**Kick-off: two-channel microfluidic chip for laminar-flow teaching**

University teaching labs want a consumable microfluidic chip that shows two liquids flowing side by side and mixing only by diffusion, watched through an inverted microscope. We expect to sell 3,000 a year. Customers will also ask for other channel layouts in small runs.

**What it must do**
- Carry two separate channels, 50 µm and 100 µm wide, the widths in the course worksheets. Each joins two liquids from two inlets and ends in one outlet.
- At 1 µL/min total, a dye with a diffusion coefficient of 5 × 10⁻¹⁰ m²/s must even out to within 15% across either channel before the outlet. At 40 µL/min the boundary must still be plain there.
- Pass 40 µL/min of water at 20 °C. The labs' pumps stop at 1 bar.
- Work at up to 1 bar, and hold 2.5 bar in a leak test.
- Let the student tell the channels apart through the eyepiece.

**What it must fit**
- Stage holders for ISO 8037-1 slides: 75 to 76.2 mm long, 25 to 26 mm wide, 1 to 1.2 mm thick. They carry the slide at its ends and are open below.
- Nothing above slide thickness within 12 mm of either end or 1 mm of either long side.
- At most 6 mm high without tubing, for the storage trays.
- The labs' 20 gauge blunt steel tube pins (ISO 9626, 0.86 to 0.92 mm outside), fitted and removed by hand with under 5 N and no sealant. Pins at least 8 mm apart, for fingers.

**Environment**
- Water-based dyes, flushing with 70% ethanol, use at 5 to 40 °C.
- One autoclave cycle at 121 °C before use, empty.

**Cost**
- Aim for €12 a chip ex works, including any tooling spread over the first year. A new layout must not need a large tooling spend.

**Design reasoning**

**What the flow asks of the channels**

The widths are given, so depth and length are mine. The wide channel is the harder one to mix. The difference left between its two walls is about 4/π · exp(−π²Dt/w²). To reach 15% at w = 100 µm the liquid needs 4.3 s, which at 1 µL/min is 72 nL. With a 50 µm depth that is 14.4 mm of straight channel.

I make the common stem 18.5 mm long, of which 17.95 mm lies before the outlet pad. The wide stem then leaves about 9%, and the narrow one under 1%. At 40 µL/min the liquid passes in 0.14 s or less, and the dye spreads about √(2Dt) = 12 µm in the wide stem and 8 µm in the narrow one, so the boundary stays plain. The Reynolds number there is at most about 13, well inside laminar flow.

The narrow channel sets the pressure. A square 50 µm duct drops 28.4 ηQL/h⁴: 56 kPa in the stem at 40 µL/min and 10 kPa in an arm carrying half the flow, 0.66 bar in all. A 30 µm depth would hold less liquid, but the stem alone would drop about 1.8 bar and the pump would stop. So all grooves are 50 µm deep. The wide groove is then only twice as wide as it is deep, which helps keep a soft roof off the floor.

**Soft slab on hard glass**

Three constructions could work.

- Etched glass, closed by a second glass plate, is stiff and resists solvents. It needs drilled ports and a separate connector at each of six pins, which €12 will not carry.
- Moulded clear plastic is cheap per piece. A mould at, say, €15,000 adds €5 to each of 3,000 chips, and every new layout needs another. A hard bore also cannot grip a bare steel pin.
- Silicone cast on a patterned master needs little more than a new master for a new layout, and the rubber itself seals on the pin.

I take the third: a clear slab of two-part casting silicone (PDMS) with grooves in its underside, closed by a glass slide. The price aim decides this, and it also keeps the glass free of holes.

**Fitting two forks on one slide**

Each channel is a Y with arms 90° apart. Two Ys facing the same way, side by side, would put four inlets abreast. At 8 mm spacing that is 24 mm between the outer ports. Even a 26 mm slide has only 24 mm of usable width, so those ports would sit on the slab's edge.

Staggering the Ys lengthwise would fit, but crowds four inlet tubes toward one end. I turn the second Y half round the slab's centre instead, so each end takes one inlet pair. The stems lie 5.8 mm apart.

The arms are 6.6 mm long, which puts paired inlets 6.6 × √2 = 9.3 mm apart. That is the closest spacing of any two ports.

The slab is 45 × 20 mm. Centred, it leaves 15 mm of bare glass at each end and 2.5 mm along each side, so hand placing may be 1.5 mm off sideways.

**Sealing on a bare steel pin**

The port is a plain bore, stretched by the pin. With a shear modulus G of 0.6 MPa and L = pin/bore, the contact pressure is G(ln L + (1 − 1/L²)/2).

- A 0.75 mm bore on a 0.9 mm pin gives only 2.0 bar and would fail the 2.5 bar leak test.
- A 0.6 mm bore gives 4.1 bar.
- At the loosest fit, a 0.86 mm pin in a 0.63 mm bore, it gives 3.26 bar.

The outermost ports are 2.4 mm from the slab's edge, where the thinner rubber brings the loosest fit down to 3.17 bar. At 1 mm from the edge it would be about 2.8 bar, below the 3 bar I want for a proof test. The bore is therefore held to ±0.03 mm. The tightest fit stretches it by 61%; this rubber bears about 100%.

The pin goes in 2 mm. At a dry friction coefficient of 1, the tightest fit drags with 0.47 MPa × π × 0.92 × 2 = 2.7 N. With 0.5 N to open the mouth, that makes 3.2 N. At 3 bar the liquid pushes the pin out with only 0.2 N.

The slab is 4 mm thick, so the tip stops 2 mm above the glass. A 2 mm slab would put the tip on the glass and shut off the flow.

**Pads and width marks**

Each groove ends in a 1.1 mm round pad. The 0.6 mm bore can be cored up to 0.25 mm off centre and still fall wholly inside it.

Beside each stem are ticks, one for 50 µm and two for 100 µm. They are 1.2 × 0.2 mm and as deep as the grooves, so they come off the same master at no extra step. At least 1.35 mm of bonded land separates them from the stem.

**The slide**

The slide is soda-lime glass, 75 × 25 × 1 mm, the small end of the standard, so it enters every holder. The corners are clipped 1 mm at 45°. Pushing a pin in with 3.2 N at mid-span, with supports at most 75 mm apart, bends it with 60 N·mm. Over a section modulus of 25 × 1²/6 = 4.17 mm³ that is 14 MPa, about half of what ground annealed glass takes for a short load.

**Making 3,000 a year**

- **Slide:** scored and broken from 1 mm sheet, ground on its edges and corner clips, then washed. It has no holes or steps, so a standard slide can also be bought in.
- **Slab:** degassed silicone is poured on the master inside a frame and heat cured. All relief is on one face and at one depth, so the master needs one resist layer. The pattern is enlarged for the rubber's 1 to 3% shrinkage. The casting carries a 6 mm rim that takes the meniscus and is cut away. The ports are then cored straight through with a hollow needle.

**Joining without filling the grooves**

Adhesive would run into a 50 µm groove. Instead, both faces are treated in oxygen plasma and bond on contact over the whole land. The narrowest land between a channel and the outside, from an inlet pad to the slab's edge, is 1.9 mm.

**Order of assembly**

1. Trim the slab, core six ports and remove the plugs.
2. Wash and dry both pieces, and lift dust off the grooved face.
3. Treat both faces with plasma.
4. Lay the slab on the middle of the slide at once, grooves down. It cannot be shifted afterwards.
5. Press lightly away from the channels and bake for 10 min at 90 °C.
6. Prove each Y with water at 3 bar for 1 min with two ports plugged, scrap what lifts or weeps, blow dry and pack.

The user supplies pins, tubing and pump.

**Check against the brief**

| Target | Verdict |
|---|---|
| Two separate channels, 50 and 100 µm, two inlets and one outlet each | Met |
| Within 15% at 1 µL/min | Met by calculation: about 9% in the wide stem |
| Boundary plain at 40 µL/min | Met by calculation: 12 µm spread at most |
| 40 µL/min under 1 bar | Met by calculation: 0.66 bar, and about 0.82 bar if the grooves come out 5 µm shallow |
| 1 bar in use, 2.5 bar in a leak test | Ports met by calculation, 3.17 bar at worst; bond to be tested on every chip |
| Channels told apart | Met: one tick or two, though the stage must often be moved to bring them into view |
| ISO 8037-1 holder | Met only at the nominal 75 × 25 × 1 mm; these are the lower limits, so the slide must not be made undersize and needs a plus-only tolerance, which isn't in the model yet |
| Clear 12 mm at ends, 1 mm at sides | Met: 15 and 2.5 mm when centred |
| 6 mm high | Met: 5 mm |
| Pins by hand under 5 N, no sealant | 3.2 N by calculation; friction to be tested |
| Pins 8 mm apart | Met: 9.3 mm |
| Water, 70% ethanol, 5 to 40 °C | Met: water does not swell this silicone, pure ethanol swells it only about 4% in length, and it serves from −45 to 200 °C |
| One autoclave cycle | To be tested |
| €12 a chip | Not costed; cast silicone, a reusable master, undrilled glass and no connectors serve it. Materials, labour, scrap and the master, which is nearly all the new tooling a layout needs, must be priced before release |

**Weak spots and limits**

- Plasma bonds of this kind fail at roughly 2.1 to 3.5 bar, so the 3 bar proof lies in the upper part of their range. The weakest would fail even the brief's 2.5 bar. The scrap rate is unknown: a pilot batch must show it before release, and the plasma treatment must change if it is too high.
- The loosest port has little in hand over the proof pressure. With a shear modulus under 0.57 MPa it would fall below 3 bar, so the cured rubber must be measured first and the bore made smaller if it is softer.
- Only the glass stops a pin pushed too far, and there it blocks the flow. The pin needs a collar 2 mm from its tip, which the model lacks; the labs have yet to be asked whether they would fit one.
- Soda-lime glass suits one autoclave cycle; repeated cycles would call for borosilicate.
- Hydrocarbon and chlorinated solvents swell the slab and must be kept away.

design.py (build123d, millimetres) builds the pieces and their assembly, and ends with product, the parts list, where each made piece names the folder of its shop programs. Its other words: bodies: what moves as one, the first standing still; joins: how the copies of a body hold; order: each copy with the way it comes from, and how far; yearly: how many are made in a year; spec: the ratings, loads, sizes and flows of such a product; tolerances: datums, sizes and fits that matter, by piece.

FILE: design.py
"""Microfluidic chip: a PDMS slab with two Y-channels, plasma bonded to a microscope slide."""

from build123d import *


# Slide: microscope slide at the small end of ISO 8037-1, ground edges, corners clipped at 45 degrees
SLIDE_LENGTH = 75
SLIDE_WIDTH = 25
SLIDE_THICKNESS = 1
CORNER_CLIP = 1

# Slab: PDMS 10:1, centred on the slide, grooves toward the glass
SLAB_LENGTH = 45
SLAB_WIDTH = 20
SLAB_THICKNESS = 4

# Channels: the wide Y is the narrow Y turned half round the slab's centre
NARROW_WIDTH = 0.05
WIDE_WIDTH = 0.1
CHANNEL_DEPTH = 0.05  # one resist layer for all grooves and pads
JUNCTION = (-11.8, -2.9)  # of the narrow Y
STEM_LENGTH = 18.5
ARM_LENGTH = 6.6
FORK_ANGLE = 90
PAD_DIAMETER = 1.1

TICK_LENGTH = 1.2
TICK_WIDTH = 0.2
TICK_PITCH = 0.8
MARK_OFFSET = (4, -2)  # from the junction

# Ports: each seals on the user's 20 gauge tube pin (ISO 9626, 0.86 to 0.92 outside)
# The rubber (shear modulus 0.6 MPa) presses on the pin with 4.1 bar, and with over 3.1 at the loosest fit
PORT_DIAMETER = 0.6
PORT_TOLERANCE = 0.03  # either way
PIN_DEPTH = 2  # leaves the pin's tip 2 above the glass

# Use
WORKING_BAR = 1
PROOF_BAR = 3 * WORKING_BAR  # bond and ports of every chip hold this before it is packed
CELSIUS = [4, 121]  # over 80 only to sterilise, once before use, empty and with the pins out
CHIP_GRAMS = 8.5
PIN_ENTRY = 0.5  # N, to open the port's mouth
PIN_DRAG = 2.3  # N at full depth, at a friction of 1
PIN_GRIP = 5  # above the slab

CHANNELS = [(NARROW_WIDTH, 0), (WIDE_WIDTH, 180)]  # width, turn
BRANCHES = [  # length, heading from the junction
    (ARM_LENGTH, 180 - FORK_ANGLE / 2),  # first inlet
    (ARM_LENGTH, 180 + FORK_ANGLE / 2),  # second inlet
    (STEM_LENGTH, 0),  # outlet
]
CHIP_HEIGHT = SLIDE_THICKNESS + SLAB_THICKNESS


def branch_roots(turn):
    """The junction of one Y, facing along each of its branches."""
    return [Rot(Z=turn) * Pos(JUNCTION) * Rot(Z=heading) for _, heading in BRANCHES]


def branch_ends(turn):
    """The centres of one Y's two inlets and its outlet."""
    return [(root * Pos(X=length)).position for root, (length, _) in zip(branch_roots(turn), BRANCHES)]


PORTS = [end for _, turn in CHANNELS for end in branch_ends(turn)]


def make_slide():
    with BuildPart() as slide:
        with BuildSketch() as outline:
            Rectangle(SLIDE_LENGTH, SLIDE_WIDTH)
            chamfer(outline.vertices(), CORNER_CLIP)
        extrude(amount=SLIDE_THICKNESS)
    return slide.part


def make_slab(rim=0, cored=True):
    """The finished slab; with a rim and not yet cored, its casting."""
    with BuildPart() as slab:
        with BuildSketch():
            Rectangle(SLAB_LENGTH + 2 * rim, SLAB_WIDTH + 2 * rim)
        extrude(amount=SLAB_THICKNESS)
        # Grooves, width marks and end pads in the underside; the glass is their floor
        with BuildSketch():
            for width, turn in CHANNELS:
                for root, (length, _) in zip(branch_roots(turn), BRANCHES):
                    with Locations(root):
                        Rectangle(length, width, align=(Align.MIN, Align.CENTER))
                with Locations(Rot(Z=turn) * Pos(JUNCTION) * Pos(MARK_OFFSET)):
                    with GridLocations(TICK_PITCH, 0, round(width / NARROW_WIDTH), 1):
                        Rectangle(TICK_WIDTH, TICK_LENGTH)
            with Locations(PORTS):
                Circle(PAD_DIAMETER / 2)
        extrude(amount=CHANNEL_DEPTH, mode=Mode.SUBTRACT)
        # Ports, cored through the middle of each pad
        if cored:
            with Locations(Plane.XY.offset(SLAB_THICKNESS)), Locations(PORTS):
                Hole(PORT_DIAMETER / 2)
    return slab.part


if __name__ == "__main__":
    assembly = Compound(children=[
        Location((0, 0, 0)) * make_slide(),  # Slide-1
        Location((0, 0, SLIDE_THICKNESS)) * make_slab(),  # Slab-1
    ])


def in_port(port, depth):
    """The point on a port's axis at this depth under the top of the chip."""
    return [port.X, port.Y, CHIP_HEIGHT - depth]


WEIGHT = CHIP_GRAMS * 0.00981
BARE_END = [(SLIDE_LENGTH + SLAB_LENGTH) / 4, -SLIDE_WIDTH / 2, SLIDE_THICKNESS / 2]
BY_THE_EDGES = {"grip": "Slide-1", "at": BARE_END, "by": ["weight"], "source": "worked"}
# One hand grips the user's pin above the port, the other holds the chip down
AT_A_PORT = {"mate": "20 gauge tube pin", "at": in_port(PORTS[0], -PIN_GRIP),
             "by": ["friction of the stretched port on the pin"], "source": "worked"}

product = {
    "name": "PDMS-on-glass microfluidic chip with two Y-channels",
    "yearly": 3000,
    "pieces": {
        "Slide": {"folder": "slide", "material": "soda-lime glass", "finish": "clear"},
        "Slab": {"folder": "slab", "material": "silicone", "finish": "clear"},  # two-part casting PDMS
    },
    "bodies": {"chip": ["Slide-1", "Slab-1"]},
    "joins": [["Slab-1", "Slide-1", "glue"]],
    "order": [
        {"put": ["Slide-1"]},
        {"put": ["Slab-1"], "from": [0, 0, 1], "travel": 10,
         "note": "No adhesive: lay on straight from the plasma, then bake 10 min at 90 C. "
                 f"Prove each Y with clean water at {PROOF_BAR} bar for 1 min, two ports plugged; "
                 "scrap what lifts or weeps, and blow the rest dry."},
    ],
    "tolerances": {"Slab": {
        "datums": [[0, 0, 0], [0, -SLAB_WIDTH / 2, SLAB_THICKNESS / 2], [-SLAB_LENGTH / 2, 0, SLAB_THICKNESS / 2]],
        "features": [{"at": [port.X, port.Y, SLAB_THICKNESS / 2], "size": [-PORT_TOLERANCE, PORT_TOLERANCE]} for port in PORTS],
    }},
    "spec": {
        "size": [SLIDE_LENGTH, SLIDE_WIDTH, CHIP_HEIGHT],
        "grams": CHIP_GRAMS,
        "mates": [["Slide-1", "slide"]],
        "wetted": ["Slide-1", "Slab-1"],
        "meets": ["water", "ethanol", "autoclave"],
        "range_c": CELSIUS,
        "celsius": CELSIUS,
        "bar": WORKING_BAR,
        "loads": [{"in": "Slab-1", "bar": WORKING_BAR}],
        "flows": [
            {"of": "water", "bar": WORKING_BAR, "in": in_port(inlet, 0.5), "out": in_port(outlet, 0.5), "bore": CHANNEL_DEPTH}
            for *inlets, outlet in (branch_ends(turn) for _, turn in CHANNELS)
            for inlet in inlets
        ],
        "acts": [
            {"act": "lift", "mate": "bench", **BY_THE_EDGES,
             "from": 0, "to": 30, "curve": [[0, WEIGHT], [30, WEIGHT]]},
            {"act": "lay in the slide holder", "mate": "slide holder", **BY_THE_EDGES,
             "from": 10, "to": 0, "curve": [[10, -WEIGHT], [0, -WEIGHT]]},
            {"act": "push a tube pin into a port", **AT_A_PORT, "hold": "Slide-1",
             "from": 0, "to": PIN_DEPTH, "curve": [[0, 0], [0.2, PIN_ENTRY], [PIN_DEPTH, PIN_ENTRY + PIN_DRAG]]},
            {"act": "pull a tube pin out of a port", **AT_A_PORT, "hold": "Slab-1",
             "from": PIN_DEPTH, "to": 0, "curve": [[PIN_DEPTH, 0], [PIN_DEPTH - 0.2, PIN_DRAG], [0, 0]]},
            {"act": "take from the slide holder", "mate": "slide holder", **BY_THE_EDGES,
             "from": 0, "to": 10, "curve": [[0, WEIGHT], [10, WEIGHT]]},
        ],
    },
}
